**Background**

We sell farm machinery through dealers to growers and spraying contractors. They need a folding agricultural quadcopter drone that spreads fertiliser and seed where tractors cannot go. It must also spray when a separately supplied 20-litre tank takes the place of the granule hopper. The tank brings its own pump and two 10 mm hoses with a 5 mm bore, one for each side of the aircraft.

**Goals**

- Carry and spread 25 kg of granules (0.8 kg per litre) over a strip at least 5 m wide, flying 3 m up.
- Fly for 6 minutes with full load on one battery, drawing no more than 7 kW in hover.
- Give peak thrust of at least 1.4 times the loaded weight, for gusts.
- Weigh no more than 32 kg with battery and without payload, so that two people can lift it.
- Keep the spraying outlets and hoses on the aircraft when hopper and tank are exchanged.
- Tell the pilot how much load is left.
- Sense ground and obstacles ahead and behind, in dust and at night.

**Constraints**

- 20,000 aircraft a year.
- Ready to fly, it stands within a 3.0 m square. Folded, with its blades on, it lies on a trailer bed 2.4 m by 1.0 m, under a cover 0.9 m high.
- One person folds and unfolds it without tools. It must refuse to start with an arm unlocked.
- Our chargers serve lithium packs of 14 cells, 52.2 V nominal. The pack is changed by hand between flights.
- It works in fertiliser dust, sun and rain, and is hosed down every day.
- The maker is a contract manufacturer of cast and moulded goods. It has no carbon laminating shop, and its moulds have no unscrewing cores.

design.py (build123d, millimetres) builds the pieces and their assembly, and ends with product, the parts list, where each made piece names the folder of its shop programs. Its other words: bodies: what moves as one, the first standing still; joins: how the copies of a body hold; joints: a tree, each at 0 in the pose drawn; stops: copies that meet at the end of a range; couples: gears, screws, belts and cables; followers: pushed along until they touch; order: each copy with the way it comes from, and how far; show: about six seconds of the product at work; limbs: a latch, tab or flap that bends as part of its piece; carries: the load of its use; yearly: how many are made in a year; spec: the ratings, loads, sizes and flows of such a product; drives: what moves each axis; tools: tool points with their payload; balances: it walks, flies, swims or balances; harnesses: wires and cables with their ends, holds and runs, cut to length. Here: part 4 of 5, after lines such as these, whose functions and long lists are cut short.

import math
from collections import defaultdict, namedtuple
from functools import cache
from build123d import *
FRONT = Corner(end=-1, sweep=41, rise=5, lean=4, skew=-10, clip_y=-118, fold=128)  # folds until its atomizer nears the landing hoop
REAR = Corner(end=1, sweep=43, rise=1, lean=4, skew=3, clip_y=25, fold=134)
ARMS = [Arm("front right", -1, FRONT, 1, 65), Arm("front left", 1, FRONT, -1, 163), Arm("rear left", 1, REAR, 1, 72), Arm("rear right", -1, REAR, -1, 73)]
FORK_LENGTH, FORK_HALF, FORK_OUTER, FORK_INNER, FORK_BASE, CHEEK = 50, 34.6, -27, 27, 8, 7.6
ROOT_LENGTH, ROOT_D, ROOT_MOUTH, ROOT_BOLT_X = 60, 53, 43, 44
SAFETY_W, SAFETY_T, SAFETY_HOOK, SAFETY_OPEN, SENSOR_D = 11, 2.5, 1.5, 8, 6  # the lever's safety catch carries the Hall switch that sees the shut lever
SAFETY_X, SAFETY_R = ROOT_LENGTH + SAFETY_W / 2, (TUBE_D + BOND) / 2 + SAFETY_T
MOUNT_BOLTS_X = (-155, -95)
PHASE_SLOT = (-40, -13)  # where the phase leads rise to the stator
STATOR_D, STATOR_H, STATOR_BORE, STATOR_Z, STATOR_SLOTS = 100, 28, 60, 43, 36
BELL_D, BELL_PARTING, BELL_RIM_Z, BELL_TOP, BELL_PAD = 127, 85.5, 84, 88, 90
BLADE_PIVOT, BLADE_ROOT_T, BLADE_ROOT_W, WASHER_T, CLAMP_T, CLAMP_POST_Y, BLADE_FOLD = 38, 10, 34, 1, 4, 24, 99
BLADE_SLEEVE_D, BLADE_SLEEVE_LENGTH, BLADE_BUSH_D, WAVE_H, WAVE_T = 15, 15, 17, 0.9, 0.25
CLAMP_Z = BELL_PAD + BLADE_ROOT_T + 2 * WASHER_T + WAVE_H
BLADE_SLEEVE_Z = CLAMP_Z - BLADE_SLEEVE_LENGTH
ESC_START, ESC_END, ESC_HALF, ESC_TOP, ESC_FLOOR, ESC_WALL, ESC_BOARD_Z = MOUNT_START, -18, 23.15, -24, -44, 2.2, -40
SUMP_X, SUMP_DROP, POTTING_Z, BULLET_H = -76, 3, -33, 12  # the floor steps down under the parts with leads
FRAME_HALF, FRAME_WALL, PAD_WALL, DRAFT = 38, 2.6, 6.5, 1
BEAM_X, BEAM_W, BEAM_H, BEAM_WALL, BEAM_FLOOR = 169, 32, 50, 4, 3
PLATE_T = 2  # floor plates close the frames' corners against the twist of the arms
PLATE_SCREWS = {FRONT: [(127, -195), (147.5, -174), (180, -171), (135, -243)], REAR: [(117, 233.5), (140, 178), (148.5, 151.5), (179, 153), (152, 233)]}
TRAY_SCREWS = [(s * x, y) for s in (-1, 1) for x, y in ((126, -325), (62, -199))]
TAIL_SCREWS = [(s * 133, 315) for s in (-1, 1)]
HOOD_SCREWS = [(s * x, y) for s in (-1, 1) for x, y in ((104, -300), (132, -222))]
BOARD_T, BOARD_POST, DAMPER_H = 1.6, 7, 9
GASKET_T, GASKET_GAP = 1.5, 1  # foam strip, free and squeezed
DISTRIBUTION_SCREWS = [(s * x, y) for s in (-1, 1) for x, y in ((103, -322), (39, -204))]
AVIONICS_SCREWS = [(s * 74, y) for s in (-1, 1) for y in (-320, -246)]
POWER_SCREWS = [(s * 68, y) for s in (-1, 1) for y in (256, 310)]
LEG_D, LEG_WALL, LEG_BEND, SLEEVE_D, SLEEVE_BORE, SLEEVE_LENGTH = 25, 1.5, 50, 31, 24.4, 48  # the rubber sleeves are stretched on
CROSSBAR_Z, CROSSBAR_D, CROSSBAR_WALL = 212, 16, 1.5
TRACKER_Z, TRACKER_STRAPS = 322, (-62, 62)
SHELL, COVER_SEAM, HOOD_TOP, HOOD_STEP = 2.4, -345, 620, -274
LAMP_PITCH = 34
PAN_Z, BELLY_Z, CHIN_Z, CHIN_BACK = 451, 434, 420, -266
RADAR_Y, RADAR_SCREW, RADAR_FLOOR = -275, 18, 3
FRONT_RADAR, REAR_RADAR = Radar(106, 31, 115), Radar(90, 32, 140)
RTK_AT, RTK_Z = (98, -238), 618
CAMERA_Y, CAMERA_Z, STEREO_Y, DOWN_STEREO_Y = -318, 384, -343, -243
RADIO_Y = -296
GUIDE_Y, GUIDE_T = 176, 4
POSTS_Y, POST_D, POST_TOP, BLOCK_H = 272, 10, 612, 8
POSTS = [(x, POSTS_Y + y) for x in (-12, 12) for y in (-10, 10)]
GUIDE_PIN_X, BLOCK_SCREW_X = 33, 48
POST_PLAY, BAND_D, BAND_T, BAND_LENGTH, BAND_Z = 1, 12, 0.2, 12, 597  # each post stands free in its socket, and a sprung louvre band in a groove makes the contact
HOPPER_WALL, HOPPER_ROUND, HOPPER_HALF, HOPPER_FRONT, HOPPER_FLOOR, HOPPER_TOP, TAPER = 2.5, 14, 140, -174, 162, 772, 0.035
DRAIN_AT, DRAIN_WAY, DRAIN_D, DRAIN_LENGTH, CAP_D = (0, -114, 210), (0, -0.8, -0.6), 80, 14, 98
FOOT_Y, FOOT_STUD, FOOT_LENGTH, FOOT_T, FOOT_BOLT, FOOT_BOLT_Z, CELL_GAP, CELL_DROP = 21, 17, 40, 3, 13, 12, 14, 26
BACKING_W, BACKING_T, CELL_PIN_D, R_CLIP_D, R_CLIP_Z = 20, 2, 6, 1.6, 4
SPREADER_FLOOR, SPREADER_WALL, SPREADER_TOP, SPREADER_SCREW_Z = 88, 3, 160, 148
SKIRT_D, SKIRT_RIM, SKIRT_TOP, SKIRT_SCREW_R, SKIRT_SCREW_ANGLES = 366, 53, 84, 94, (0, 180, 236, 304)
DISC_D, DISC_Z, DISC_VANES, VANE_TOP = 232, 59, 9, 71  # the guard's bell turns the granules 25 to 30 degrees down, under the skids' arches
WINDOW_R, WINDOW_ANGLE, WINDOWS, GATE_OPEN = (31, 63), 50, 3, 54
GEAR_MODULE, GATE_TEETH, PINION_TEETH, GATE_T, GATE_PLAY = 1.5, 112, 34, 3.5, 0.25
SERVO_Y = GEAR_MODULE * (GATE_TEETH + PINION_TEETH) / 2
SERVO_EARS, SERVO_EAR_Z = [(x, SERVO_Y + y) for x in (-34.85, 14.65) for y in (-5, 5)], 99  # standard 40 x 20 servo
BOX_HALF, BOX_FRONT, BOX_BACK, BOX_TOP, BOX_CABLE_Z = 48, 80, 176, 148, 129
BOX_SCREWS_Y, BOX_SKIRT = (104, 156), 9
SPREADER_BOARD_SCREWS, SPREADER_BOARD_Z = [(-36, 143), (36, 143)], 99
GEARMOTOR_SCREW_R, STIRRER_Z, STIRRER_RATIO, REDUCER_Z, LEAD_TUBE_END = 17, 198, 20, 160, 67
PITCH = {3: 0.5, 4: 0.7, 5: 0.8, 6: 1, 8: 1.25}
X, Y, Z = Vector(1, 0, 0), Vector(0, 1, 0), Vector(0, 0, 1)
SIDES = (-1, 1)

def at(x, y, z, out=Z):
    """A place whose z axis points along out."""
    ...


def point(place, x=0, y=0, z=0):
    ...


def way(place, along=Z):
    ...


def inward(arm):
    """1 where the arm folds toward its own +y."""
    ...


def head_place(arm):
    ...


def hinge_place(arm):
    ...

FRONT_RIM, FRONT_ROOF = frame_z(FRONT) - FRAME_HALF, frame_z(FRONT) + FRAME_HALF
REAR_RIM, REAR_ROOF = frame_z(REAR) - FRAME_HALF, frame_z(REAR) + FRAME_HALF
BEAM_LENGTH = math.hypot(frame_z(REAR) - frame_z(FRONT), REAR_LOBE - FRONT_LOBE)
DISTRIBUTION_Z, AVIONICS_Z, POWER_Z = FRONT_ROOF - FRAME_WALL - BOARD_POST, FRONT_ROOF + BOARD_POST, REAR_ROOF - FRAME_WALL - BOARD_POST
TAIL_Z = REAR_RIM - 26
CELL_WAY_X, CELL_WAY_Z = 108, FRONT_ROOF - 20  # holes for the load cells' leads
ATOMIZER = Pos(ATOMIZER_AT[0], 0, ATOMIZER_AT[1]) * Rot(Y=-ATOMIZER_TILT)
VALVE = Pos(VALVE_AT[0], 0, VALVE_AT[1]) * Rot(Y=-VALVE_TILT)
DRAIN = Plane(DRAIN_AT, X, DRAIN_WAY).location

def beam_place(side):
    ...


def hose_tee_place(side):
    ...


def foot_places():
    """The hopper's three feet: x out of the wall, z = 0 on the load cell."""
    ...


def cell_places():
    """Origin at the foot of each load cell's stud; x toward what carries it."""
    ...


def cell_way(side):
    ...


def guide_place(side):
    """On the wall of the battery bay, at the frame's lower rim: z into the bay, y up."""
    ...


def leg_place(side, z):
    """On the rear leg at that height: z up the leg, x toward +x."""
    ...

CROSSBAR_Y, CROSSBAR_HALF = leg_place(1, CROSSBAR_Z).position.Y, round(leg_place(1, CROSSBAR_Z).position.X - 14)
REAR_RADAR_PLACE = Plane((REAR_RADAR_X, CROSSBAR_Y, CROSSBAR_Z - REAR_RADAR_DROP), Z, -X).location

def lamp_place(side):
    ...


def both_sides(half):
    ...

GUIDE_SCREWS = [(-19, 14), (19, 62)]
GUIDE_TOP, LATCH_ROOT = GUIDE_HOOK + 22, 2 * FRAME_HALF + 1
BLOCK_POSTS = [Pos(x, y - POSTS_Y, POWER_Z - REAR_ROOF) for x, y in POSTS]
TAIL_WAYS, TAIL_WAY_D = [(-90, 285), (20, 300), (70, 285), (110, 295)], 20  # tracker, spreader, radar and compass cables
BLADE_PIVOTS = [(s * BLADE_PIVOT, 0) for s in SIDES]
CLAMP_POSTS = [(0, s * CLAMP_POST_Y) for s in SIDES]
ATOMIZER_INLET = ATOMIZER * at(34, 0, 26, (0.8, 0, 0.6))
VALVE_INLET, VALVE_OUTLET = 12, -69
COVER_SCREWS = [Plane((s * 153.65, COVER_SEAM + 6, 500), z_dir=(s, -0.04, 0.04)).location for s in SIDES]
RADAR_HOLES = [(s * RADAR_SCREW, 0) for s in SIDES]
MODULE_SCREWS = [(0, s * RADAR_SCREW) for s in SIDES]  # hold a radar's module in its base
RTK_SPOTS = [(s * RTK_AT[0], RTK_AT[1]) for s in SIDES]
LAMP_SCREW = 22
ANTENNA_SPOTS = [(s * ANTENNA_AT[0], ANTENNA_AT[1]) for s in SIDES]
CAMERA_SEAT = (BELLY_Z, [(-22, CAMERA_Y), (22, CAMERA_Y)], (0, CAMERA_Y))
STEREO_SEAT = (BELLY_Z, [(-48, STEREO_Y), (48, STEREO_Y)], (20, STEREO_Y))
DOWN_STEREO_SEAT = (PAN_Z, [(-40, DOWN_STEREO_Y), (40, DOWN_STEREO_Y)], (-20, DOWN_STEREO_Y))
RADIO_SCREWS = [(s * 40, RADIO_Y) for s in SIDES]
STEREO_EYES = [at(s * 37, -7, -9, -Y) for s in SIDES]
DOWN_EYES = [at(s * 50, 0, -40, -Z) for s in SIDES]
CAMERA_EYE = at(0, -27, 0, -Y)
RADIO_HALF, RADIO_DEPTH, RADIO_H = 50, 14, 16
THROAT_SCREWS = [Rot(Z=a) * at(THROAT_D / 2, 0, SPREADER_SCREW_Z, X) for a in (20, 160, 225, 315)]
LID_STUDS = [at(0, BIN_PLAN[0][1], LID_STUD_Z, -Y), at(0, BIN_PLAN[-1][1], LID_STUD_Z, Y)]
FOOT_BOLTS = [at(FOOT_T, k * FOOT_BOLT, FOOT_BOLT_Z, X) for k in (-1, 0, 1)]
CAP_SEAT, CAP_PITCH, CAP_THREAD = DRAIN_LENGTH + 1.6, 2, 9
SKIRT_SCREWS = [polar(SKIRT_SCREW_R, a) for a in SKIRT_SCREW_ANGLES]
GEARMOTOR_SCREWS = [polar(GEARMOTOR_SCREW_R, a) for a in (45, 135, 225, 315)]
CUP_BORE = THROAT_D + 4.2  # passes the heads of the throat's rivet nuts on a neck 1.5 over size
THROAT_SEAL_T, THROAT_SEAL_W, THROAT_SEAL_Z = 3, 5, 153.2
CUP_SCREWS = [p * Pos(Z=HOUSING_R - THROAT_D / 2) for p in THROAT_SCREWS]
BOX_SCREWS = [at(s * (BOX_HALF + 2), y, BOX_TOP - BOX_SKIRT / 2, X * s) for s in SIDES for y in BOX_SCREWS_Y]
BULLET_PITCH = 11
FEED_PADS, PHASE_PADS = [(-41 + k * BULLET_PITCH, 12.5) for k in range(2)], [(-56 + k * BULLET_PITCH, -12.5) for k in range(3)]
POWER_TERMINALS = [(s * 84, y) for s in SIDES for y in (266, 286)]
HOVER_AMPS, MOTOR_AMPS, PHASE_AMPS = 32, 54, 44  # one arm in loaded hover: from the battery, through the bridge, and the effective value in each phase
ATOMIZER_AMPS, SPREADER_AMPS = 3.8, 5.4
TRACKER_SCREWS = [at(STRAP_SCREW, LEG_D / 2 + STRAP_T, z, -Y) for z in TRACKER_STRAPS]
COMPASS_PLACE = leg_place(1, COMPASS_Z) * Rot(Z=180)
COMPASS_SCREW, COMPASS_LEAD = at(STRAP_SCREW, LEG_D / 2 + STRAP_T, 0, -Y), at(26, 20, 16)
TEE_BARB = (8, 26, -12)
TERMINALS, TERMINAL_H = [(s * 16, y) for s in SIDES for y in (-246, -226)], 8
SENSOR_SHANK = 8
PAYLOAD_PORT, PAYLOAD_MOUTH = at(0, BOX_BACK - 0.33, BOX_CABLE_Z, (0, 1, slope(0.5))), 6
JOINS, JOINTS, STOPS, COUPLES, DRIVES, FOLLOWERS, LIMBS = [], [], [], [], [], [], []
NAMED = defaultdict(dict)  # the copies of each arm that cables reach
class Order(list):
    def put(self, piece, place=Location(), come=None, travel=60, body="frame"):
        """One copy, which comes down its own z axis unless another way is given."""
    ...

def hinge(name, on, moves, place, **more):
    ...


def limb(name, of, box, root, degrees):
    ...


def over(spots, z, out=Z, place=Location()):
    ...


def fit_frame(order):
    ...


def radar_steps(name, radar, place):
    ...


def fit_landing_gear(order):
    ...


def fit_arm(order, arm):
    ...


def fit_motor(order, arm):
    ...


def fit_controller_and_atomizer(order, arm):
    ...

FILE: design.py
def fit_blades(order, arm):
    n, r = arm.name, head_place(arm) * Rot(Z=arm.blade_angle)
    rotor = f"{n} rotor"
    for k, (x, y) in enumerate(BLADE_PIVOTS, 1):
        root, body = r * Pos(x, y, CLAMP_Z - WASHER_T - BLADE_ROOT_T / 2) * Rot(Z=180 * (x < 0)), f"{n} blade {k}"
        order.put("Blade sleeve", r * Pos(x, y, BLADE_SLEEVE_Z), body=rotor)
        order.put("Wave washer", r * Pos(x, y, BELL_PAD), body=rotor)
        washer = order.put("Blade washer", r * Pos(x, y, BELL_PAD + WAVE_H), body=rotor)
        steps, hand = Order(), "CCW" if arm.spin > 0 else "CW"
        spar, wing = steps.put(f"{hand} spar", root, body=body), steps.put(f"{hand} blade", root, body=body)
        JOINS.append([wing, spar, "overmould"])
        order.group(body, steps, way(root), 60)
        bush = order.put("Blade bush", root * Pos(Z=-BLADE_ROOT_T / 2), body=body)
        JOINS.extend([bush, shot, "press"] for shot in (wing, spar))
        order.put("Blade washer", r * Pos(x, y, CLAMP_Z - WASHER_T), body=rotor)
        hinge(body, rotor, body, root, range=[-BLADE_FOLD, BLADE_FOLD], holds_by=[washer, wing])
    order.put("Blade clamp", r * Pos(Z=CLAMP_Z), body=rotor)
    order.each("Button screw M5x12", over(CLAMP_POSTS, CLAMP_Z + CLAMP_T, place=r), body=rotor)
    order.each("Button screw M8x30", over(BLADE_PIVOTS, CLAMP_Z + CLAMP_T, place=r), travel=35, body=rotor)


LUG_T = 1  # a ring lug lies under each terminal screw


def fit_boards(order):
    steps, seat = Order(), Pos(0, POSTS_Y, REAR_ROOF)
    posts = [steps.put("Contact post", seat * post) for post in BLOCK_POSTS]
    holder = steps.put("Connector block", seat)
    JOINS.extend([holder, post, "overmould"] for post in posts)
    JOINS.extend([steps.put(piece, seat, -Z, 25), holder, "glue"] for piece in ("Data connector", "Connector gasket"))
    JOINS.extend([pin, holder, "press"] for pin in steps.each("Guide pin", over([(s * GUIDE_PIN_X, POSTS_Y) for s in SIDES], REAR_ROOF)))
    order.group("battery connector", steps, Z, 30)
    order.each("Button screw M4x8", over([(s * BLOCK_SCREW_X, POSTS_Y) for s in SIDES], REAR_ROOF + 3))
    hung = (("Power", POWER_Z, POWER_SCREWS, POWER_TERMINALS), ("Distribution", DISTRIBUTION_Z, DISTRIBUTION_SCREWS, TERMINALS))
    for name, z, screws, terminals in hung:
        steps = Order()
        plate = steps.put(f"{name} board", Pos(Z=z) * Rot(Y=180))
        NAMED[plate]["terminals"] = steps.each("Screw terminal", over(terminals, z - BOARD_T, -Z))
        JOINS.extend([t, plate, "solder"] for t in NAMED[plate]["terminals"])
        order.group(f"{name.lower()} board", steps, -Z, 80)
        order.each("Button screw M3x6", over(screws, z - BOARD_T, -Z))
    order.each("Washer M5", over(POSTS, POWER_Z - BOARD_T, -Z), travel=80)
    order.each("Button screw M5x10", over(POSTS, POWER_Z - BOARD_T - WASHER_T, -Z), travel=80)
    order.each("Button screw M5x8", [p for _, z, _, terminals in hung for p in over(terminals, z - BOARD_T - TERMINAL_H - LUG_T, -Z)], travel=80)
    order.each("Board damper", over(AVIONICS_SCREWS, AVIONICS_Z))
    order.put("Avionics board", Pos(Z=AVIONICS_Z + DAMPER_H))
    order.each("Button screw M3x6", over(AVIONICS_SCREWS, AVIONICS_Z + DAMPER_H + BOARD_T))


def fit_covers(order):
    for name, corner, rim in (("Front", FRONT, FRONT_RIM), ("Rear", REAR, REAR_RIM)):
        for s, place in zip(SIDES, (Pos(Z=rim) * Rot(Y=180), Pos(Z=rim - PLATE_T))):
            order.put(f"{name} floor plate", place)
            order.instead(path=[Z * -60, Y * (-130 * corner.end), X * (300 * s)])
        order.each("Button screw M5x10", over(both_sides(PLATE_SCREWS[corner]), rim - PLATE_T, -Z), travel=15)
    steps = Order()
    tray = steps.put("Tail tray")
    JOINS.extend([bush, tray, "snap"] for bush in steps.each("Tail grommet", over(TAIL_WAYS, TAIL_Z)))
    order.group("tail tray", steps, -Z, 30)
    order.instead(path=[Z * -60, Y * -200, X * 450])
    order.each("Button screw M4x8", over(TAIL_SCREWS, REAR_RIM - SHELL, -Z), travel=35)
    for name, guide in zip(("Battery guide", "Latch guide"), map(guide_place, SIDES)):
        order.put(name, guide)
        order.each("Button screw M4x8", over(GUIDE_SCREWS, GUIDE_T, place=guide))
    steps = Order()
    steps.put("Nose tray")
    steps.put("Radio module", Pos(0, RADIO_Y, BELLY_Z + SHELL))
    steps.each("Button screw M3x6", over(RADIO_SCREWS, BELLY_Z, -Z))
    for name, (z, screws, _), eyes in (("Forward", STEREO_SEAT, STEREO_EYES), ("Downward", DOWN_STEREO_SEAT, DOWN_EYES)):
        seat = Pos(0, screws[0][1], z)
        steps.put(f"{name} stereo camera", seat, -Z)
        for eye in eyes:
            steps.put(f"{name} stereo lens", seat * eye * Pos(Z=-2))
            steps.together()
    eye = Pos(0, CAMERA_Y, CAMERA_Z)
    yoke, head = steps.put("Camera yoke", eye, -Z), steps.put("Camera head", eye, body="camera")
    steps.together()
    steps.put("Camera lens", eye * CAMERA_EYE, body="camera")
    steps.together()
    hinge("camera tilt", "frame", "camera", eye * Plane.YZ.location, range=[-15, 90])
    DRIVES.append({"joint": "camera tilt", "by": [yoke, head], "rated": 0.03, "peak": 0.06, "speed": 90})
    steps.each("Button screw M3x6", [p for z, screws, _ in (CAMERA_SEAT, STEREO_SEAT, DOWN_STEREO_SEAT) for p in over(screws, z + SHELL)])
    steps.each("Link antenna", over(ANTENNA_SPOTS, CHIN_Z), -Z)
    steps.each("Thin nut M6", over(ANTENNA_SPOTS, CHIN_Z + SHELL))
    order.group("nose tray", steps, -Z, 40)
    order.each("Button screw M4x8", over(TRAY_SCREWS, FRONT_RIM - SHELL, -Z), travel=50)
    steps = Order()
    hood = steps.put("Nose hood")
    JOINS.append([steps.put("Nose gasket", come=-Y, travel=10), hood, "glue"])
    steps.group("front radar", radar_steps("Front", FRONT_RADAR, Pos(0, RADAR_Y, HOOD_TOP)), Z, 30)
    steps.each("Large washer M4", over(RADAR_HOLES, HOOD_TOP - SHELL, -Z, Pos(Y=RADAR_Y)))
    steps.each("Button screw M4x12", over(RADAR_HOLES, HOOD_TOP - SHELL - WASHER_T, -Z, Pos(Y=RADAR_Y)))
    steps.each("RTK antenna", over(RTK_SPOTS, RTK_Z))
    steps.each("Thin nut M8", over(RTK_SPOTS, RTK_Z - SHELL, -Z))
    order.group("nose hood", steps, Z, 100)
    order.each("Button screw M4x8", over(HOOD_SCREWS, FRONT_ROOF + SHELL), travel=90)
    steps = Order()
    cover = steps.put("Front cover")
    JOINS.extend([insert, cover, "press"] for insert in steps.each("Insert M3", [p * Pos(Z=-SHELL - 0.6) for p in COVER_SCREWS]))  # knurled, and set with heat
    for lamp in map(lamp_place, SIDES):
        steps.put("Spotlight", lamp)
        for s in SIDES:
            steps.put("Spotlight lens", lamp * Pos(s * LAMP_PITCH / 2, 0, 5))
            steps.together()
        steps.each("Button screw M3x6", over([(s * LAMP_SCREW, 0) for s in SIDES], -SHELL, -Z, lamp), travel=8)
    order.group("front cover", steps, -Y, 40)
    order.each("Button screw M3x6", COVER_SCREWS)


def fit_hopper(order):
    steps = Order()
    hopper = steps.put("Hopper")
    for k, foot in enumerate(foot_places(), 1):
        JOINS.append([steps.put("Hopper foot", foot, way(foot, X)), f"Load cell-{k}", "rests"])
        steps.put("Backing plate", foot * Pos(-HOPPER_WALL - BACKING_T / 2, 0, FOOT_BOLT_Z), -way(foot, X), 25)
        steps.bolt("Button screw M5x16", "Lock nut M5", [foot * p for p in FOOT_BOLTS], FOOT_T + HOPPER_WALL + BACKING_T)
    JOINS.extend([rivet, hopper, "crimp"] for rivet in steps.each("Rivet nut M4", THROAT_SCREWS))  # set blind
    studs = steps.each("Cap screw M5x12", LID_STUDS)
    steps.each("Lock nut M5", [p * Pos(Z=-HOPPER_WALL) * Rot(X=180) for p in LID_STUDS])
    JOINS.append([steps.put("Drain neck", DRAIN), hopper, "weld"])
    steps.put("Drain gasket", DRAIN * Pos(Z=DRAIN_LENGTH))
    steps.put("Drain cap", DRAIN)
    order.group("hopper", steps, Z, 650)
    for k, cell in enumerate(cell_places()[:2], 1):  # with both side feet clipped down, the front one cannot leave its pin
        clip = Pos(point(cell, z=R_CLIP_Z)) * Plane((0, 0, 0), Y, Y.cross(way(cell, X))).location
        JOINS.append([order.put("R-clip", clip, -Y, 22), f"Load cell-{k}", "snap"])
    steps = Order()
    floor = SPREADER_FLOOR + SPREADER_WALL
    housing = steps.put("Spreader housing")
    JOINS.append([steps.put("Motor lead bush", at(0, CUP_BORE / 2 - 0.65, BOX_CABLE_Z, Y), -Y, 20), housing, "snap"])
    JOINS.append([steps.put("Box bush", at(0, BOX_FRONT + 2.25, BOX_CABLE_Z, -Y), Y, 12), housing, "snap"])
    JOINS.append([steps.put("Box gasket", Pos(Z=BOX_TOP - GASKET_GAP)), housing, "glue"])
    JOINS.append([steps.put("Throat seal", Pos(Z=THROAT_SEAL_Z), travel=15), housing, "glue"])
    drive = Order()
    motor, shaft = drive.put("Spreader gearmotor", Pos(Z=floor)), drive.put("Spreader gearmotor shaft", body="spreading disc")
    drive.together()
    slow = drive.put("Stirrer shaft", body="stirrer")
    drive.together()
    drive.put("Stirrer", Pos(Z=STIRRER_Z), X, 70, "stirrer")
    drive.put("Set screw M4x6", Pos(Z=STIRRER_Z + 8), body="stirrer")
    steps.group("spreader drive", drive, Z, 120)
    steps.each("Button screw M4x8", over(GEARMOTOR_SCREWS, SPREADER_FLOOR, -Z))
    servo = Pos(0, SERVO_Y, SERVO_EAR_Z)
    case, output = steps.put("Gate servo", servo, travel=70), steps.put("Gate servo output", servo, body="gate pinion")
    steps.together()
    steps.each("Tapping screw 2.9x9.5", over(SERVO_EARS, SERVO_EAR_Z + 2.5), travel=60)
    steps.put("Spreader board", Pos(Z=SPREADER_BOARD_Z))
    steps.each("Tapping screw 2.9x9.5", over(SPREADER_BOARD_SCREWS, SPREADER_BOARD_Z + BOARD_T), travel=60)
    steps.put("Payload socket", PAYLOAD_PORT)
    steps.put("Thin nut M12", PAYLOAD_PORT * at(0, 0, -2.5, -Z))
    steps.instead(path=[Y * -12, Z * 40])
    gate = steps.put("Hopper gate", Pos(Z=SKIRT_TOP + GATE_PLAY), -Z, body="gate")
    pinion = steps.put("Gate pinion", Pos(0, SERVO_Y, SKIRT_TOP + GATE_PLAY), -Z, body="gate pinion")
    steps.put("Button screw M3x6", at(0, SERVO_Y, SKIRT_TOP + GATE_PLAY, -Z), body="gate pinion")
    guard = steps.put("Spreader guard", come=-Z)
    steps.each("Tapping screw 3.5x13", over(SKIRT_SCREWS, floor))
    steps.put("Spreading disc", come=-Z, body="spreading disc")
    steps.put("Disc washer", Pos(Z=DISC_Z - 1.5), -Z, body="spreading disc")
    steps.put("Button screw M5x12", at(0, 0, DISC_Z - 1.5, -Z), body="spreading disc")
    order.group("spreader", steps, -Z, 75)
    order.each("Thumb screw M4x16", CUP_SCREWS)
    order.put("Spreader lid")
    order.instead(path=[Z * (BOX_SKIRT + 1), X * 260])
    order.each("Tapping screw 2.9x9.5", BOX_SCREWS)
    lid = order.put("Hopper lid")
    JOINS.extend([lid, stud, "snap"] for stud in studs)
    hinge("spreading disc", "frame", "spreading disc", Pos(Z=DISC_Z) * Rot(X=180))
    hinge("gate", "frame", "gate", Pos(Z=SKIRT_TOP), range=[0, GATE_OPEN])
    hinge("gate pinion", "frame", "gate pinion", servo)
    hinge("stirrer", "frame", "stirrer", Pos(Z=STIRRER_Z) * Rot(X=180))
    STOPS.extend({"joint": "gate", "at": end, "between": [gate, guard]} for end in (0, GATE_OPEN))
    COUPLES.extend([{"follows": "gate pinion", "drive": "gate", "ratio": -GATE_TEETH / PINION_TEETH, "between": [pinion, gate]},
                    {"follows": "stirrer", "drive": "spreading disc", "ratio": 1 / STIRRER_RATIO, "between": [slow, shaft], "unit": True}])
    DRIVES.extend([{"joint": "spreading disc", "by": [motor, shaft], "rated": 1.5, "peak": 3, "speed": 7800}, {"joint": "gate", "by": [case, output], "rated": 2, "peak": 6, "speed": 100}])


def fit_battery(order):
    pack = order.put("Battery", travel=260)
    for socket in over(POSTS, BAND_Z):
        order.put("Battery contact band", socket)
        order.together()
    JOINS.append([pack, "Latch guide-1", "snap"])
    limb("battery latch", "Latch guide-1", [[-8.3, LATCH_ROOT, -22], [8.3, GUIDE_TOP + 52, 12]], guide_place(1) * at(0, LATCH_ROOT, GUIDE_T / 2, -X), 5.5)


ORDER = Order()
fit_frame(ORDER)
fit_landing_gear(ORDER)
for each_arm in ARMS:
    fit_arm(ORDER, each_arm)
    fit_motor(ORDER, each_arm)
fit_boards(ORDER)
for each_arm in ARMS:
    fit_controller_and_atomizer(ORDER, each_arm)
fit_covers(ORDER)
fit_hopper(ORDER)
for each_arm in ARMS:
    fit_blades(ORDER, each_arm)
fit_battery(ORDER)


# ======== Wiring and hoses
# 52.2 V (58.8 V full), 130 A in loaded hover and 350 A for seconds: battery (its button switches, its protection trips on a short) > four posts > power board >
#     two AWG8 trunks in the side beams > distribution board > an XT90 and AWG10 for each arm > bullets > controller board > bullets > three phases, 44 A each.
# 52.2 V, fused: 3.8 A from each controller board to its atomizer, 5.4 A from the power board to the spreader board and the gearmotor; both motors have their own driver.
# 24 V, 1 A from each of four 100 V converters. Distribution board: radio module, which feeds the three cameras. Avionics board: front radar; spotlights,
#     each behind its own fuse. Power board: rear radar, tracker, compass. 12 V: the flight controller's own converter, with the distribution board's as standby.
# 12 V from the spreader board: gate servo. 3.3 V: load cells from the distribution board, each lock's Hall switch from its arm's controller.
# The four controllers have a CAN bus of their own, 500 kbit/s, terminated at its star point; the distribution board repeats each throttle on a PWM line.
# A second CAN bus joins the other boards, the battery, the radars, the compass, the tracker and the radio module.
# An open lock lever forbids the start, and in flight only warns. The remote's stop turns the bridges off.

HARNESSES = []
DISTRIBUTION, AVIONICS, POWER, SPREADER = "Distribution board-1", "Avionics board-1", "Power board-1", "Spreader board-1"
BUS, MOTOR_BUS = ([(high, "white", 0.05), (low, "blue", 0.05)] for high, low in (("CANH", "CANL"), ("MOTOR_H", "MOTOR_L")))
SIGNAL_GROUND = ("GND", "black", 0.05)
CUT_LENGTHS = {
    "Front right arm": [43, 115, 91, 655, 81, 70], "Front right fold sensor": [495, 75], "Front right phases": [175], "Front right atomizer": [295],
    "Front right hose": [1052], "Front right feed hose": [86], "Front left arm": [43, 115, 91, 650, 81, 70], "Front left fold sensor": [495, 75],
    "Front left phases": [175], "Front left atomizer": [295], "Front left hose": [1052], "Front left feed hose": [86], "Rear left arm": [42, 85, 518, 655, 81, 70],
    "Rear left fold sensor": [495, 75], "Rear left phases": [175], "Rear left atomizer": [295], "Rear left hose": [1022], "Rear left feed hose": [86],
    "Rear right arm": [42, 85, 518, 650, 81, 70], "Rear right fold sensor": [495, 75], "Rear right phases": [175], "Rear right atomizer": [295],
    "Rear right hose": [1022], "Rear right feed hose": [86], "Right trunk": [69, 69, 62, 450, 95, 115], "Left trunk": [69, 69, 62, 450, 95, 115, 95, 160],
    "Right load cell": [95, 115, 125], "Left load cell": [95, 115, 125], "Front load cell": [95], "Riser": [140], "Front radar": [155], "Radio": [110],
    "Right spotlight": [135], "Right RTK antenna": [125], "Right link antenna": [80], "Left spotlight": [135], "Left RTK antenna": [125], "Left link antenna": [80],
    "Pilot camera": [85], "Forward stereo": [41], "Downward stereo": [75], "Tracker": [95, 125], "Rear radar": [90, 195, 100, 240], "Payload": [76, 310, 165],
    "Compass": [90, 200], "Battery data": [75], "Spreader inlet": [49], "Gearmotor": [105], "Gate servo": [41],
}


def supply(net, amps):
    return [(net, "red", amps), ("GND", "black", amps)]


def port(board_copy, ref, **more):
    return {"board": board_copy, "ref": ref, **more}


def outlet(copy, by, place, **more):
    return {"on": copy, "by": by, "at": place.position, "out": way(place), "row": way(place, X), **more}


def hold(place, **what):
    return {"at": place.position, "along": way(place), **what}


def through(place, *spots):
    return [point(place, *p) for p in spots]


def sided(side, *spots):
    return [Vector(side * x, y, z) for x, y, z in spots]


def sided_place(side, spot, out):
    return at(*sided(side, spot)[0], sided(side, out)[0])


def cable(kind, cores, a="a", b="b", **more):
    return {"kind": kind, "from": a, "to": b, "cores": [[net, str(k), str(k), colour, amps] for k, (net, colour, amps) in enumerate(cores, 1)], **more}


def ready_made(kind, d, **more):
    return [{"kind": kind, "d": d, "from": "a", "to": "b", **more}]


def wires(size, cores, a="a", b="b"):
    return [[net, f"{a}.{k}", f"{b}.{k}", f"{size} {colour}", amps] for k, (net, colour, amps) in enumerate(cores, 1)]


def harness(name, after, ends, holds, runs, **contents):
    """A run is its cover, then its ends, holds and points; the free lengths stand in CUT_LENGTHS."""
    lengths, laid = iter(CUT_LENGTHS[name]), []
    for cover, *stations in runs:
        via = [word for s in stations[:-1] for word in ([s, next(lengths)] if isinstance(s, str) else [s])] + stations[-1:]
        laid.append({"via": via, "cover": cover} if cover else via)
    HARNESSES.append({"name": name, "after": after, "ends": ends, "holds": holds, "runs": laid, **contents})


def lead(name, after, a, b, via=(), holds=None, cover=None, **contents):
    harness(name, after, {"a": a, "b": b}, holds or {}, [(cover, "a", *via, "b")], **contents)


def in_beam(side, z):
    return through(beam_place(side), *((-5 * side, y, z) for y in (-8, 20, BEAM_LENGTH / 2, BEAM_LENGTH - 20, BEAM_LENGTH + 6)))

def wire_arm(number, arm):
    name, s, named, m, h, up = arm.name.capitalize(), arm.side, NAMED[arm], head_place(arm), hinge_place(arm), inward(arm)
    esc, front, last = named["board"], arm.corner is FRONT, "Avionics board-1"
    feed, phases = (outlet(named[socket], "bullet", m * Pos((pads[0][0] + pads[-1][0]) / 2, pads[0][1], ESC_BOARD_Z + BOARD_T + BULLET_H), pitch=BULLET_PITCH, mm2=6)
                    for socket, pads in (("Feed socket", FEED_PADS), ("Phase socket", PHASE_PADS)))
    ends = {"power": port(DISTRIBUTION, f"J{number}"), "bus": port(DISTRIBUTION, f"J{number + 4}", keyed="label"), "feed": feed, "node": port(esc, "J3")}
    holds = {"fork": hold(sided_place(s, (106, -228, 505), (0.6, 0.8, -0.3)) if front else sided_place(s, (84, -231, 520), (0.9, 0.4, 0))),
             "bush": hold(h * at(-FORK_LENGTH - PAD_WALL / 2, 0, 0, X), by=named["grommet"]), "tie": hold(m * at(MOUNT_BOLTS_X[1], 8, -8, X), tie=named["bolt"])}
    inside = sided(s, (135, -208, 499), (160, -203, 498)) if front else [*sided(s, (120, -222, 520), (152, -205, 515)), *in_beam(s, 10), point(h, -FORK_LENGTH - 24)]
    branch = sided(s, (48, -284, 498), (80, -255, 498)) if front else sided(s, (46, -268, 502), (62, -243, 510))
    tube = [*through(h, (0, 6, -7 * up), (ROOT_BOLT_X, 10, -8 * up)), *through(m, (-380, 0, -14), (MOUNT_BOLTS_X[0], 6, -10))]
    harness(f"{name} arm", last, ends, holds,
            [(None, "power", "fork"), (None, "bus", *branch, "fork"),
             ("braid", "fork", *inside, "bush", *tube, "tie"), (None, "tie", *through(m, (-66, 13, 0), (-48, 15, 9)), "feed"), (None, "tie", *through(m, (-76, 4, -3), (-62, 8, 0)), "node")],
            wires=[["VBAT", "power.2", "feed.1", "AWG10 silicone red", HOVER_AMPS], ["GND", "power.1", "feed.2", "AWG10 silicone black", HOVER_AMPS]],
            cables=[cable("4x0.14 twisted flex cable", [*MOTOR_BUS, SIGNAL_GROUND, (f"THROTTLE{number}>THROTTLE", "yellow", 0.01)], "bus", "node", d=3.3)])
    tie = hold(m * at(MOUNT_BOLTS_X[1], -10, -4, X), tie=named["bolt"])
    lead(f"{name} fold sensor", last, outlet(named["sensor"], "lead", h * at(SAFETY_X + SENSOR_D / 2, SENSOR_SHANK - SAFETY_R - 1.5, 0, X)), port(esc, "J5", fitted_in_place=True),
         [*through(m, (-380, -13, -3), (MOUNT_BOLTS_X[0], -12, -6)), "tie", *through(m, (-62, -3, -2))], {"tie": tie}, "sleeve",
         wires=wires("AWG26 PTFE", [*supply("+3V3", 0.01), ("LOCKED", "yellow", 0.01)]))
    x, y = PHASE_SLOT
    lead(f"{name} phases", last, outlet(named["stator"], "lead", m * Plane((x + 1, y, STATOR_Z - 4), (2, -7, 0), -Z).location, pitch=6), phases,
         through(m, (x + 1, y - 1, 22), (-28, -21, 11), (-12, -34, 8), (-30, -30, 3)), wires=wires("AWG10 silicone", [(phase, "black", PHASE_AMPS) for phase in "UVW"]))
    lead(f"{name} atomizer", last, outlet(named["atomizer"], "lead", m * ATOMIZER * Pos(Z=74)), port(esc, "J4"),
         through(m, (-9, -3, -200), (-7, -3, -160), (-8, -3, -100), (-7, -5, -50), (-8, -8, -20), (-18, -7, -2)), cover="sleeve",
         wires=wires("AWG24 silicone", [*supply("ATOMIZER", ATOMIZER_AMPS / 2) * 2, ("SPRAY", "yellow", 0.01)]))
    x, y, z = TEE_BARB
    end = arm.corner.end
    barb = outlet(f"Hose tee-{1 + (s > 0)}", "fitting", hose_tee_place(s) * at(x, s * end * y, z, Y * s * end))
    loop = sided(s, (184, -70, 468), (205, -130, 462), (236, -168, 484)) if front else sided(s, (190, 85, 492), (232, 130, 515), (250, 158, 546))
    lead(f"{name} hose", f"@{arm.name} stalk", barb, outlet(named["valve"], "fitting", m * VALVE * Pos(Z=VALVE_INLET)),
         [*loop, *through(h, (-28, 40, 7 * up), (-8, 12, 8 * up), (ROOT_BOLT_X, 10, 8 * up)), *through(m, *((x, 0, 10) for x in MOUNT_BOLTS_X), (-40, 1, 8), (0, 3, -22), (4, 1, -70))],
         cables=ready_made("turquoise silicone hose 10x5", 10))
    lead(f"{name} feed hose", named["disc"], outlet(named["valve"], "fitting", m * VALVE * at(0, 0, VALVE_OUTLET, -Z)), outlet(named["atomizer"], "fitting", m * ATOMIZER_INLET),
         cables=ready_made("turquoise silicone hose 10x5", 10))


def wire_frame():
    for k, (s, name) in enumerate(zip(SIDES, ("Right", "Left"))):
        ends = {f"{where} {pole}": {**outlet(NAMED[plate]["terminals"][2 * k + n], "ring M5", at(*spots[2 * k + n], z - BOARD_T - TERMINAL_H, X * s)), "row": -Z}
                for where, plate, spots, z in (("nose", DISTRIBUTION, TERMINALS, DISTRIBUTION_Z), ("tail", POWER, POWER_TERMINALS, POWER_Z)) for n, pole in enumerate(("plus", "minus"))}
        holds = {"fork": hold(sided_place(s, (85, -236, 484), (1, 0, -0.2))), "front": hold(sided_place(s, (141, -221, 480), (0.8, 0.6, 0)), by="tape", on="Front frame-1"),
                 "rear": hold(sided_place(s, (144.4, 205, 533), (-0.2, 1, 0)), by="tape", on="Rear frame-1")}
        runs = [(None, "nose plus", "fork"), (None, "nose minus", "fork"), ("braid", "fork", "front", *in_beam(s, -11), "rear"), (None, "rear", "tail plus"), (None, "rear", "tail minus")]
        link = []
        if s > 0:
            ends.update(nose=port(DISTRIBUTION, "J16"), tail=port(POWER, "J6"))
            runs += [(None, "nose", Vector(34, -254, 492), "fork"), (None, "rear", Vector(125, 248, 522), Vector(70, 258, 530), "tail")]
            link = [cable("3x0.14 twisted flex cable", [*BUS, SIGNAL_GROUND], "nose", "tail", d=3)]
        harness(f"{name} trunk", "@distribution board", ends, holds, runs, cables=link,
                wires=[["VBAT", "tail plus.1", "nose plus.1", "AWG8 silicone red", 2 * HOVER_AMPS], ["GND", "tail minus.1", "nose minus.1", "AWG8 silicone black", 2 * HOVER_AMPS]])
    bridge = [cable("4x0.08 screened flex cable", [*supply("+3V3", 0.01), ("CELL_P", "green", 0.01), ("CELL_N", "white", 0.01)], d=2.6)]
    for k, (s, name, cell) in enumerate(zip((*SIDES, 0), ("Right", "Left", "Front"), cell_places())):
        face, board_end = CELL_GAP - FOOT_STUD, port(DISTRIBUTION, f"J{13 + k}")
        if not s:
            lead(f"{name} load cell", "Avionics board-1", outlet(f"Load cell-{k + 1}", "lead", cell * at(face - 1, 0, -CELL_DROP - 3, X)), board_end, [Vector(0, -244, 497)], cables=bridge)
            continue
        tape = hold(beam_place(s) * at(-s * (BEAM_W / 2 + 1.4), 70, 10, Y), by="tape", on=f"{name} beam-1")
        lead(f"{name} load cell", "Avionics board-1", outlet(f"Load cell-{k + 1}", "lead", cell * at(face - 6, -33 * s, -CELL_DROP, Y * -s)), board_end,
             ["tape", *sided(s, (142, -148, 514), (116, -170, CELL_WAY_Z)), "bush", *sided(s, (92, -212, 508), (62, -217, 497), (32, -208, 496))],
             {"tape": tape, "bush": hold(cell_way(s) * Pos(Z=2), by=f"Load cell bush-{k + 1}")}, cables=bridge)


def bus_cable(net, amps, size=0.25, d=5):
    return [cable(f"4x{size} twisted flex cable", [*supply(net, amps), *BUS], d=d)]


def wire_nose():
    last = "Avionics board-1"
    lead("Riser", last, port(DISTRIBUTION, "J17"), port(AVIONICS, "J1"), [Vector(8, -238, 592)], cover="twisted",
         wires=wires("AWG24 silicone", [*supply("NOSE", 0.8), *BUS, *supply("+12V", 0.3), *MOTOR_BUS]))
    lead("Front radar", last, port(AVIONICS, "J2"), outlet("Radar module-2", "lead", at(0, RADAR_Y, HOOD_TOP + RADAR_FLOOR, -Z)), [Vector(-52, -275, 590), Vector(-25, -295, 575)],
         cover="twisted", wires=wires("AWG24 silicone", [*supply("RADAR", 0.5), *BUS]))
    radio, top = "Radio module-1", BELLY_Z + SHELL + RADIO_H
    lead("Radio", last, port(DISTRIBUTION, "J18"), outlet(radio, "JST XH 4", at(12, RADIO_Y, top)), [Vector(-18, -285, 490), Vector(0, -312, 482)],
         cover="twisted", wires=wires("AWG24 silicone", [*supply("+24V", 0.75), *BUS]))
    for k, (s, name) in enumerate(zip(SIDES, ("Right", "Left")), 1):
        lead(f"{name} spotlight", last, port(AVIONICS, f"J{k + 2}"), outlet(f"Spotlight-{k}", "lead", lamp_place(s) * Rot(X=180)), sided(s, (55, -335, 585), (80, -350, 572)),
             cover="twisted", wires=wires("AWG24 silicone", [(f"SPOT{k}", "red", 0.42), (f"LAMP{k}", "black", 0.42)]))
        lead(f"{name} RTK antenna", last, port(AVIONICS, f"J{k + 4}", exit=Y), outlet(f"RTK antenna-{k}", "lead", at(*RTK_SPOTS[k - 1], RTK_Z - 9, -Z)),
             sided(s, (64, -245, 565), (90, -228, 580)), cables=ready_made("coax", 1.8))
        lead(f"{name} link antenna", "Thin nut M6-2", outlet(radio, "U.FL", at(s * 45, RADIO_Y + 8, top), exit=X * s, row=Y), outlet(f"Link antenna-{k}", "lead", at(*ANTENNA_SPOTS[k - 1], CHIN_Z + 8)),
             cables=ready_made("coax", 1.4))
    for name, copy, (z, _, hole), socket, via in (("Pilot camera", "Camera yoke-1", CAMERA_SEAT, at(-34, RADIO_Y - 4, top), [Vector(-15, -310, 476)]),
                                                  ("Forward stereo", "Forward stereo camera-1", STEREO_SEAT, at(34, RADIO_Y - RADIO_DEPTH, top - 4, -Y), []),
                                                  ("Downward stereo", "Downward stereo camera-1", DOWN_STEREO_SEAT, at(-12, RADIO_Y + 7, top), [Vector(-16, -266, 474)])):
        lead(name, "Thin nut M6-2", outlet(radio, "JST GH 6", socket, keyed="by length"), outlet(copy, "lead", at(*hole, z)), via, cables=ready_made("camera flex cable", 2.6, amps=0.3))


def wire_tail():
    bushes = [hold(at(x, y, TAIL_Z + SHELL / 2), by=f"Tail grommet-{k}") for k, (x, y) in enumerate(TAIL_WAYS, 1)]
    last = "Avionics board-1"
    lead("Tracker", last, port(POWER, "J8"), outlet("Tracker-1", "lead", leg_place(-1, TRACKER_Z) * Pos(52, 28, 76)), ["bush"], {"bush": bushes[0]}, cables=bus_cable("+24V", 0.13, 0.2))
    ties = {name: hold(leg_place(1, z) * Pos(X=-LEG_D / 2 - 2.6), tie="Left hoop-1") for name, z in (("high", 370), ("low", 285))}
    lead("Rear radar", last, port(POWER, "J7"), outlet("Radar module-1", "lead", REAR_RADAR_PLACE * at(0, 0, RADAR_FLOOR, -Z)),
         ["bush", "high", "low", Vector(185, CROSSBAR_Y + 19, CROSSBAR_Z), Vector(160, CROSSBAR_Y + 8, 142)], {"bush": bushes[2], **ties}, cables=bus_cable("+24V", 0.5))
    tie = hold(at(-20, CROSSBAR_Y - 7.5, CROSSBAR_Z + 7.5, X), tie="Crossbar-1")
    lead("Payload", last, port(POWER, "J9"), outlet("Payload socket-1", "M12 power 4", PAYLOAD_PORT * Pos(Z=PAYLOAD_MOUTH), after="Spreader lid-1"), ["bush", "tie", Vector(-48, 280, 175)],
         {"bush": bushes[1], "tie": tie}, cables=bus_cable("PAYLOAD", SPREADER_AMPS, 0.75, 6.4))
    lead("Compass", last, port(POWER, "J4", keyed="by length"), outlet("Compass-1", "lead", COMPASS_PLACE * COMPASS_LEAD), ["bush"], {"bush": bushes[3]}, cables=bus_cable("+24V", 0.03, 0.2))
    lead("Battery data", last, outlet("Data connector-1", "lead", at(0, POSTS_Y, REAR_ROOF, -Z)), port(POWER, "J5", keyed="by length"), [Vector(16, POSTS_Y + 2, 548)],
         cover="twisted", wires=wires("AWG26 PTFE", [*BUS, SIGNAL_GROUND]))
    last = "Thin nut M12-1"
    lead("Spreader inlet", last, port(SPREADER, "J1", keyed="by length", fitted_in_place=True), outlet("Payload socket-1", "lead", PAYLOAD_PORT * at(0, 0, -10, -Z)), [Vector(14, 150, 135)],
         wires=wires("AWG18 silicone", [*supply("VBAT", SPREADER_AMPS), *BUS]))
    lead("Gearmotor", last, port(SPREADER, "J2", fitted_in_place=True), outlet("Spreader gearmotor-1", "lead", at(0, LEAD_TUBE_END, BOX_CABLE_Z, Y)), [Vector(-10, 130, 136), Vector(0, 100, 134)],
         cover="sleeve", wires=wires("AWG20 silicone", [*supply("VBAT", SPREADER_AMPS), ("SPEED", "white", 0.01), ("TACHO", "yellow", 0.01)]))
    lead("Gate servo", last, port(SPREADER, "J3"), outlet("Gate servo-1", "lead", at(10.1, SERVO_Y, SERVO_EAR_Z + 25, X)), cover="twisted",
         wires=wires("AWG24 silicone", [("GATE", "yellow", 0.01), *supply("+12V", 0.5)]))


for arm_number, each_arm in enumerate(ARMS, 1):
    wire_arm(arm_number, each_arm)
wire_frame()
wire_nose()
wire_tail()


# ======== Product

MOTOR = "frameless brushless outrunner motor, stator 100 x 28, 59 rpm/V, 52 V, 4600 W"
ATOMIZER_MOTOR = "sealed brushless atomizer motor 45 mm with driver and feed head, 52 V, 200 W, 15000 rpm"
GEARMOTOR = "sealed brushless planetary gear motor 52 mm with driver and a second 20:1 output, 52 V, 280 W, 1300 rpm, 1.5 N m"
SERVO = "waterproof digital servo 40 x 20, 12 V, 180 deg, 2 N m"
CAMERA = "pilot camera on a one-axis gimbal motor, 12 V, 3 W"
FORWARD_STEREO, DOWNWARD_STEREO = "stereo camera, 74 mm base, 5 V, 1.5 W", "stereo camera, 100 mm base, 5 V, 1.5 W"
SPOTLIGHT = "twin LED spotlight, 24 V, 10 W, IP67"
BATTERY = "lithium flight battery 14S, 52.2 V, 15.5 Ah, with switch, protection and thermistor"
FOAM_STRIP = "self-adhesive closed-cell EPDM foam strip 2 x 1.5"


def thread(place, d, length, male=False, pitch=None):
    return {"male": male, "d": d, "pitch": pitch or PITCH[d], "from": place.position, "to": point(place, z=-length)}


PIECES = {
    "Front frame": {"folder": "front_frame", "material": "aluminium A380", "finish": "#1c1d20 paint"},
    "Rear frame": {"folder": "rear_frame", "material": "aluminium A380", "finish": "#1c1d20 paint"},
    "Left beam": {"folder": "left_beam", "material": "aluminium 6061-T6", "finish": "black anodised"},
    "Right beam": {"folder": "right_beam", "material": "aluminium 6061-T6", "finish": "black anodised"},
    "Front floor plate": {"folder": "front_floor_plate", "material": "aluminium 6061-T6", "finish": "black anodised"},
    "Rear floor plate": {"folder": "rear_floor_plate", "material": "aluminium 6061-T6", "finish": "black anodised"},
    "Arm clip": {"folder": "arm_clip", "material": "PA6-GF30", "finish": "#1c1d20 plastic"},
    "Battery guide": {"folder": "battery_guide", "material": "PA6-GF30", "finish": "#1c1d20 plastic"},
    "Latch guide": {"folder": "latch_guide", "material": "PA6-GF30", "finish": "#1c1d20 plastic"},
    "Connector block": {"folder": "connector_block", "material": "PA6-GF30 V0", "finish": "#1c1d20 plastic"},
    "Contact post": {"folder": "contact_post", "material": "copper", "finish": "gold"},
    "Tail tray": {"folder": "tail_tray", "material": "ASA", "finish": "#8c8f8c plastic"},
    "Leg socket": {"folder": "leg_socket", "material": "aluminium A380", "finish": "#1c1d20 paint"},
    "Left hoop": {"folder": "left_hoop", "material": "aluminium 6061-T6", "finish": "#26272b paint"},
    "Right hoop": {"folder": "right_hoop", "material": "aluminium 6061-T6", "finish": "#26272b paint"},
    "Foot sleeve": {"folder": "foot_sleeve", "material": "rubber EPDM", "finish": "black rubber"},  # cut from extruded tube
    "Crossbar": {"folder": "crossbar", "material": "aluminium 6061-T6", "finish": "black anodised"},
    "Tee half": {"folder": "tee_half", "material": "PA6-GF30", "finish": "#1c1d20 plastic"},
    "Tee cap": {"folder": "tee_cap", "material": "PA6-GF30", "finish": "#1c1d20 plastic"},
    "Radar hanger": {"folder": "radar_hanger", "material": "PA6-GF30", "finish": "#1c1d20 plastic"},
    "Hinge fork": {"folder": "hinge_fork", "material": "aluminium A380", "finish": "#1c1d20 paint"},
    "Arm root": {"folder": "arm_root", "material": "aluminium A380", "finish": "#1c1d20 paint"},
    "Pivot pin": {"folder": "pivot_pin", "material": "stainless steel 420", "finish": "stainless steel"},
    "Lock pin": {"folder": "lock_pin", "material": "stainless steel 304", "finish": "stainless steel"},
    "Lock link": {"folder": "lock_link", "material": "aluminium 6061-T6", "finish": "black anodised"},
    "Lock lever": {"folder": "lock_lever", "material": "aluminium A380", "finish": "#1c1d20 paint"},
    "Cam shoe": {"folder": "cam_shoe", "material": "stainless steel 420", "finish": "stainless steel"},
    "Safety catch": {"folder": "safety_catch", "material": "PA6", "finish": "#1c1d20 plastic"},
    "Motor mount": {"folder": "motor_mount", "material": "aluminium A380", "finish": "#1c1d20 paint"},
    "Stator hub": {"folder": "stator_hub", "material": "aluminium A380", "finish": "aluminium"},
    "Outer spacer": {"folder": "outer_spacer", "material": "aluminium 6061-T6", "finish": "aluminium"},
    "Inner spacer": {"folder": "inner_spacer", "material": "aluminium 6061-T6", "finish": "aluminium"},
    "Rotor bell": {"folder": "rotor_bell", "material": "aluminium A380", "finish": "#1c1d20 paint"},
    "Motor shaft": {"folder": "motor_shaft", "material": "alloy steel 42CrMo4", "finish": "nickel"},
    "Blade clamp": {"folder": "blade_clamp", "material": "aluminium 6061-T6", "finish": "aluminium"},
    "CCW spar": {"folder": "ccw_spar", "material": "PA6-GF30", "finish": "#1c1d20 plastic"},
    "CW spar": {"folder": "cw_spar", "material": "PA6-GF30", "finish": "#1c1d20 plastic"},
    "CCW blade": {"folder": "ccw_blade", "material": "PA6-GF30", "finish": "#1c1d20 plastic"},
    "CW blade": {"folder": "cw_blade", "material": "PA6-GF30", "finish": "#1c1d20 plastic"},
    "Controller case": {"folder": "controller_case", "material": "aluminium A380", "finish": "#1c1d20 paint"},
    "Red lens": {"folder": "lamp_lens", "material": "PC", "finish": "#ff3a28 plastic"},
    "Green lens": {"folder": "lamp_lens", "material": "PC", "finish": "#2ee062 plastic"},
    "Motor guard": {"folder": "motor_guard", "material": "PA6-GF30", "finish": "#3c3c40 plastic"},
    "Stalk shell": {"folder": "stalk_shell", "material": "PA6-GF30", "finish": "#26272b plastic"},
    "Stalk cover": {"folder": "stalk_cover", "material": "PA6-GF30", "finish": "#26272b plastic"},
    "Atomizer disc": {"folder": "atomizer_disc", "material": "PA6-GF30", "finish": "#1c1d20 plastic"},
    "Nose hood": {"folder": "nose_hood", "material": "ASA", "finish": "#8c8f8c plastic"},
    "Front cover": {"folder": "front_cover", "material": "ASA", "finish": "#8c8f8c plastic"},
    "Nose tray": {"folder": "nose_tray", "material": "ASA", "finish": "#8c8f8c plastic"},
    "Front radar base": {"folder": "front_radar_base", "material": "aluminium A380", "finish": "#3c3c40 paint"},
    "Rear radar base": {"folder": "rear_radar_base", "material": "aluminium A380", "finish": "#1c1d20 paint"},
    "Front radome": {"folder": "front_radome", "material": "ASA", "finish": "#999ea8 plastic"},
    "Rear radome": {"folder": "rear_radome", "material": "ASA", "finish": "#8c8f8c plastic"},
    "Hopper": {"folder": "hopper", "material": "HDPE", "finish": "#d6d3ca plastic"},
    "Hopper lid": {"folder": "hopper_lid", "material": "PP", "finish": "#8c8a84 plastic"},
    "Drain cap": {"folder": "drain_cap", "material": "PP", "finish": "#57504a plastic", "threads": [thread(at(0, 0, 3, -Z), DRAIN_D, CAP_THREAD, pitch=CAP_PITCH)]},
    "Hopper foot": {"folder": "hopper_foot", "material": "aluminium 6061-T6", "finish": "black anodised"},
    "Backing plate": {"folder": "backing_plate", "material": "stainless steel 304", "finish": "stainless steel"},
    "Spreader housing": {"folder": "spreader_housing", "material": "PA6-GF30", "finish": "#4a4946 plastic"},
    "Spreader lid": {"folder": "spreader_lid", "material": "PA6-GF30", "finish": "#4a4946 plastic"},
    "Spreader guard": {"folder": "spreader_guard", "material": "PA6-GF30", "finish": "#77756c plastic"},
    "Spreading disc": {"folder": "spreading_disc", "material": "PA6-GF30", "finish": "#2b2b2a plastic"},
    "Hopper gate": {"folder": "hopper_gate", "material": "acetal (POM)", "finish": "#1c1d20 plastic"},
    "Gate pinion": {"folder": "gate_pinion", "material": "PA6", "finish": "white plastic"},
    "Stirrer": {"folder": "stirrer", "material": "stainless steel 304", "finish": "stainless steel"},
    "Controller board": {"folder": "controller_board", "material": "FR4", "finish": "green"},
    "Distribution board": {"folder": "distribution_board", "material": "FR4", "finish": "green"},
    "Avionics board": {"folder": "avionics_board", "material": "FR4", "finish": "green"},
    "Power board": {"folder": "power_board", "material": "FR4", "finish": "green"},
    "Spreader board": {"folder": "spreader_board", "material": "FR4", "finish": "green"},
    "Front right tube": {"bought": "carbon fibre tube 45 x 42 x 562, cut and drilled", "finish": "#1e2024 plastic", "material": "carbon fibre", "grams": 180},
    "Front left tube": {"bought": "carbon fibre tube 45 x 42 x 562, cut and drilled", "finish": "#1e2024 plastic", "material": "carbon fibre", "grams": 180},
    "Rear left tube": {"bought": "carbon fibre tube 45 x 42 x 562, cut and drilled", "finish": "#1e2024 plastic", "material": "carbon fibre", "grams": 180},
    "Rear right tube": {"bought": "carbon fibre tube 45 x 42 x 562, cut and drilled", "finish": "#1e2024 plastic", "material": "carbon fibre", "grams": 180},
    "Stator": {"bought": MOTOR, "finish": "copper", "material": "electrical steel and copper", "grams": 760},
    "Magnet ring": {"bought": MOTOR, "finish": "#55565b paint", "material": "steel and NdFeB", "grams": 390},
    "Bearing outer ring": {"bought": "BEARING 6002"},
    "Bearing inner ring": {"bought": "BEARING 6002"},
    "Retaining washer": {"bought": "washer 8.4 x 20 x 2", "finish": "stainless steel", "material": "stainless steel 304"},
    "Blade washer": {"bought": "PTFE friction washer 15.2 x 28 x 1", "finish": "white plastic", "material": "PTFE"},
    "Blade bush": {"bought": "knurled bronze bush 15 x 17 x 10", "finish": "bronze", "material": "phosphor bronze"},
    "Blade sleeve": {"bought": "ground steel spacer sleeve 8.2 x 15 x 15", "finish": "stainless steel", "material": "stainless steel 420"},
    "Wave washer": {"bought": "wave spring washer 15 x 22 x 0.25, for 15 mm shaft, 35 N", "finish": "stainless steel", "material": "stainless spring steel 301", "flexible": True},
    "Hinge spacer": {"bought": "acetal thrust washer 8.2 x 18 x 1.5", "finish": "black plastic", "material": "acetal (POM)"},
    "Fold magnet": {"bought": "MAGNET 4x3"},
    "Fold sensor": {"bought": "Hall switch 25 mT, potted, 6 mm shank, 3.3 V, with side lead", "finish": "black plastic", "material": "PA6", "grams": 2},
    "E-clip": {"bought": "DIN6799 4"},
    "R-clip": {"bought": "R-clip 1.6 mm, for 6 to 8 mm pin, DIN11024, stainless A2", "finish": "stainless steel", "material": "stainless spring steel 301", "flexible": True},
    "Thermal pad": {"bought": "self-adhesive thermal gap pad 74 x 36 x 2", "finish": "grey rubber", "material": "silicone"},
    "Potting": {"bought": "clear silicone potting resin", "finish": "clear", "material": "silicone"},
    "Rubber washer": {"bought": "self-adhesive rubber washer 4.3 x 10 x 3.2", "finish": "black rubber", "material": "rubber EPDM"},
    "Board damper": {"bought": "silicone buffer mount 8 x 9 M3, stud 5 mm and tapped hole", "finish": "grey rubber", "material": "silicone", "grams": 1.5, "threads": [thread(Location(), 3, 5, True), thread(Pos(Z=DAMPER_H), 3, 5)]},
    "Atomizer motor": {"bought": ATOMIZER_MOTOR, "finish": "#26272b plastic", "material": "PA6-GF30, steel and copper", "grams": 170},
    "Atomizer shaft": {"bought": ATOMIZER_MOTOR, "finish": "stainless steel", "material": "stainless steel 316", "grams": 10, "threads": [thread(at(0, 0, -2.8, -Z), 3, 9)]},
    "Drip valve": {"bought": "diaphragm anti-drip check valve, 0.3 bar, 6 mm barbs with union nuts", "finish": "#1c1d20 plastic", "material": "PP", "grams": 22},
    "Hose tee": {"bought": "hose tee with self-closing coupler and foot, 6 mm barbs with union nuts", "finish": "#1c1d20 plastic", "material": "PP", "grams": 14},
    "Radar module": {"bought": "scanning phased-array radar module, 24 GHz, 24 V, 12 W, CAN", "finish": "aluminium", "material": "aluminium and FR4", "grams": 380, "threads": [*(thread(p, 4, 9) for p in over(RADAR_HOLES, 0, -Z)), *(thread(p, 3, 7) for p in over(MODULE_SCREWS, 0, -Z))]},
    "RTK antenna": {"bought": "helical RTK antenna, M8 stud, coax lead", "finish": "#8c8f8c plastic", "material": "ASA", "grams": 28, "threads": [thread(Location(), 8, 9, True)]},
    "Link antenna": {"bought": "dipole antenna 2.4 and 5.8 GHz, M6 stud, coax lead", "finish": "#6d6f6d plastic", "material": "ASA", "grams": 10, "threads": [thread(at(0, 0, 0, -Z), 6, 8, True)]},
    "Spotlight": {"bought": SPOTLIGHT, "finish": "#45474a paint", "material": "aluminium", "grams": 28, "threads": [thread(at(s * LAMP_SCREW, 0, 0, -Z), 3, 4.5) for s in SIDES]},
    "Spotlight lens": {"bought": SPOTLIGHT, "finish": "#f2f2f2 plastic", "material": "PC", "grams": 1},
    "Camera yoke": {"bought": CAMERA, "finish": "#2c2c2e plastic", "material": "aluminium", "grams": 75, "threads": [thread(at(x, 0, BELLY_Z - CAMERA_Z), 3, 7) for x, _ in CAMERA_SEAT[1]]},
    "Camera head": {"bought": CAMERA, "finish": "#1c1d20 plastic", "material": "aluminium", "grams": 55},
    "Camera lens": {"bought": CAMERA, "finish": "#a9a9b0 plastic", "material": "glass", "grams": 3},
    "Forward stereo camera": {"bought": FORWARD_STEREO, "finish": "#6d6f6d paint", "material": "aluminium", "grams": 45, "threads": [thread(Pos(X=x), 3, 7) for x, _ in STEREO_SEAT[1]]},
    "Forward stereo lens": {"bought": FORWARD_STEREO, "finish": "#d8d8dc plastic", "material": "glass", "grams": 0.5},
    "Downward stereo camera": {"bought": DOWNWARD_STEREO, "finish": "#1c1d20 paint", "material": "aluminium", "grams": 110, "threads": [thread(Pos(X=x), 3, 7) for x, _ in DOWN_STEREO_SEAT[1]]},
    "Downward stereo lens": {"bought": DOWNWARD_STEREO, "finish": "#33353c plastic", "material": "glass", "grams": 0.5},
    "Radio module": {"bought": "video link and vision module, potted, 24 V, 12 W", "finish": "aluminium", "material": "aluminium and FR4", "grams": 90, "threads": [thread(at(x, 0, 0, -Z), 3, 7) for x, _ in RADIO_SCREWS]},
    "Load cell": {"bought": "double-ended beam load cell 100 kg, 2 mV/V, with overload stop and 6 mm pin", "finish": "stainless steel", "material": "stainless steel 420", "grams": 90},
    "Drain neck": {"bought": "spin-weld tank neck M80x2", "finish": "#d6d3ca plastic", "material": "HDPE", "threads": [thread(Pos(Z=2 + CAP_THREAD), DRAIN_D, CAP_THREAD, True, CAP_PITCH)]},
    "Drain gasket": {"bought": "flat gasket 66 x 77 x 2", "finish": "black rubber", "material": "rubber EPDM"},
    "Throat seal": {"bought": "self-adhesive closed-cell EPDM foam strip 5 x 3", "finish": "black rubber", "material": "foam"},
    "Box gasket": {"bought": FOAM_STRIP, "finish": "black rubber", "material": "foam"},
    "Connector gasket": {"bought": FOAM_STRIP, "finish": "black rubber", "material": "foam"},
    "Nose gasket": {"bought": FOAM_STRIP, "finish": "black rubber", "material": "foam"},
    "Gate servo": {"bought": SERVO, "finish": "black plastic", "material": "PA6-GF30", "grams": 58.8},
    "Gate servo output": {"bought": SERVO, "finish": "brass", "material": "brass", "grams": 1.2, "threads": [thread(at(0, 0, -12.95, -Z), 3, 5.9)]},
    "Spreader gearmotor": {"bought": GEARMOTOR, "finish": "stainless steel", "material": "stainless steel and copper", "grams": 600, "threads": [thread(p, 4, 9) for p in over(GEARMOTOR_SCREWS, 0, -Z)]},
    "Spreader gearmotor shaft": {"bought": GEARMOTOR, "finish": "stainless steel", "material": "stainless steel 304", "grams": 82, "threads": [thread(at(0, 0, DISC_Z + 0.3, -Z), 5, 12.7)]},
    "Stirrer shaft": {"bought": GEARMOTOR, "finish": "stainless steel", "material": "stainless steel 304", "grams": 39, "threads": [thread(Pos(Z=STIRRER_Z + 8), 4, 6.5)]},
    "Disc washer": {"bought": "mudguard washer 5.3 x 30 x 1.5", "finish": "stainless steel", "material": "stainless steel 304"},
    "Battery": {"bought": BATTERY, "finish": "#4a4c50 plastic", "material": "PC-ABS and cells", "grams": 6600},
    "Battery contact band": {"bought": BATTERY, "finish": "gold", "material": "phosphor bronze", "flexible": True, "grams": 0.6},
    "Guide pin": {"bought": "knurled-end pin 6 x 36", "finish": "stainless steel", "material": "stainless steel 304"},
    "Data connector": {"bought": "sealed spring-pin connector, 3 pins, 10 mm, with lead", "finish": "black plastic", "material": "PA6", "grams": 2},
    "Screw terminal": {"bought": "board screw terminal M5, 100 A", "finish": "tin", "material": "brass", "grams": 5, "threads": [thread(Pos(Z=TERMINAL_H), 5, 7.5)]},
    "Feed socket": {"bought": "polarised board socket for two 5.5 mm bullets, 100 A", "finish": "#e0b020 plastic", "material": "PA6 and brass", "grams": 7},
    "Phase socket": {"bought": "board socket for three 5.5 mm bullets, 100 A", "finish": "#e0b020 plastic", "material": "PA6 and brass", "grams": 10},
    "Tracker": {"bought": "remote ID and tracking unit, 24 V, 3 W, IP67", "finish": "#1c1d20 plastic", "material": "PC-ABS", "grams": 260, "threads": [thread(p, 4, 12) for p in TRACKER_SCREWS]},
    "Compass": {"bought": "three-axis compass module, potted, CAN, 24 V, 0.5 W, with lead", "finish": "#1c1d20 plastic", "material": "PC-ABS", "grams": 20, "threads": [thread(COMPASS_SCREW, 4, 12)]},
    "Tube clip": {"bought": "steel tube clip 25 mm, one screw", "finish": "#1c1d20 paint", "material": "stainless steel 304", "flexible": True},
    "Lock nut M4": {"bought": "ISO10511 M4"},
    "Lock nut M5": {"bought": "ISO7040 M5"},
    "Thin nut M6": {"bought": "ISO4035 M6"},
    "Thin nut M8": {"bought": "ISO4035 M8"},
    "Set screw M4x6": {"bought": "ISO4026 M4x6"},
    "Arm grommet": {"bought": "split rubber bush, hole 25, wall 6.5, cable 11", "finish": "black rubber", "material": "rubber EPDM"},
    "Tail grommet": {"bought": "split rubber bush, hole 20, wall 2.4, cable 5 to 6.5", "finish": "black rubber", "material": "rubber EPDM"},
    "Motor lead bush": {"bought": "split rubber bush, hole 12, wall 3.4, cable 5.5", "finish": "black rubber", "material": "rubber EPDM"},
    "Box bush": {"bought": "split rubber bush, hole 12, wall 2, cable 5.5", "finish": "black rubber", "material": "rubber EPDM"},
    "Phase grommet": {"bought": "oval rubber sleeve grommet, slot 12 x 26.5, 12 long", "finish": "black rubber", "material": "silicone"},
    "Payload socket": {"bought": "M12 power panel socket, 4 pins, 63 V, 12 A, with leads", "finish": "nickel", "material": "brass", "threads": [thread(Location(), 12, 10, True, 1)]},
    "Thin nut M12": {"bought": "ISO4035 M12x1"},
    "Lock adjuster": {"bought": "ISO4017 M5x12 class 10.9"},
    "Thin nut M5": {"bought": "ISO4035 M5"},
    "Large washer M4": {"bought": "large washer 4.3 x 12 x 1", "finish": "stainless steel", "material": "stainless steel 304"},
    "Washer M5": {"bought": "ISO7089 M5"},
    "Rivet nut M4": {"bought": "blind rivet nut M4, flat head, sheet 0.5-3, stainless", "finish": "stainless steel", "material": "stainless steel 304", "threads": [thread(Pos(Z=-5.5), 4, 4.5)]},
    "Insert M3": {"bought": "INSERT M3x3"},
    "Load cell bush": {"bought": "split rubber bush, hole 12, wall 4.2, cable 3", "finish": "black rubber", "material": "rubber EPDM"},
    "Button screw M3x6": {"bought": "ISO7380 M3x6 with nylon patch"},  # the sizes that pass ASA or PC-ABS lock by a fused polyamide patch, DIN 267-28, and are fitted dry
    "Button screw M3x8": {"bought": "ISO7380 M3x8 with thread-lock patch"},
    "Button screw M3x10": {"bought": "ISO7380 M3x10 with thread-lock patch"},
    "Button screw M4x8": {"bought": "ISO7380 M4x8 with nylon patch"},
    "Button screw M4x12": {"bought": "ISO7380 M4x12 with nylon patch"},
    "Button screw M4x30": {"bought": "ISO7380 M4x30"},
    "Button screw M4x40": {"bought": "ISO7380 M4x40"},
    "Button screw M5x8": {"bought": "ISO7380 M5x8 with thread-lock patch"},
    "Button screw M5x10": {"bought": "ISO7380 M5x10 with thread-lock patch"},
    "Button screw M5x12": {"bought": "ISO7380 M5x12 with thread-lock patch"},
    "Button screw M5x16": {"bought": "ISO7380 M5x16"},
    "Button screw M5x60": {"bought": "ISO7380 M5x60"},
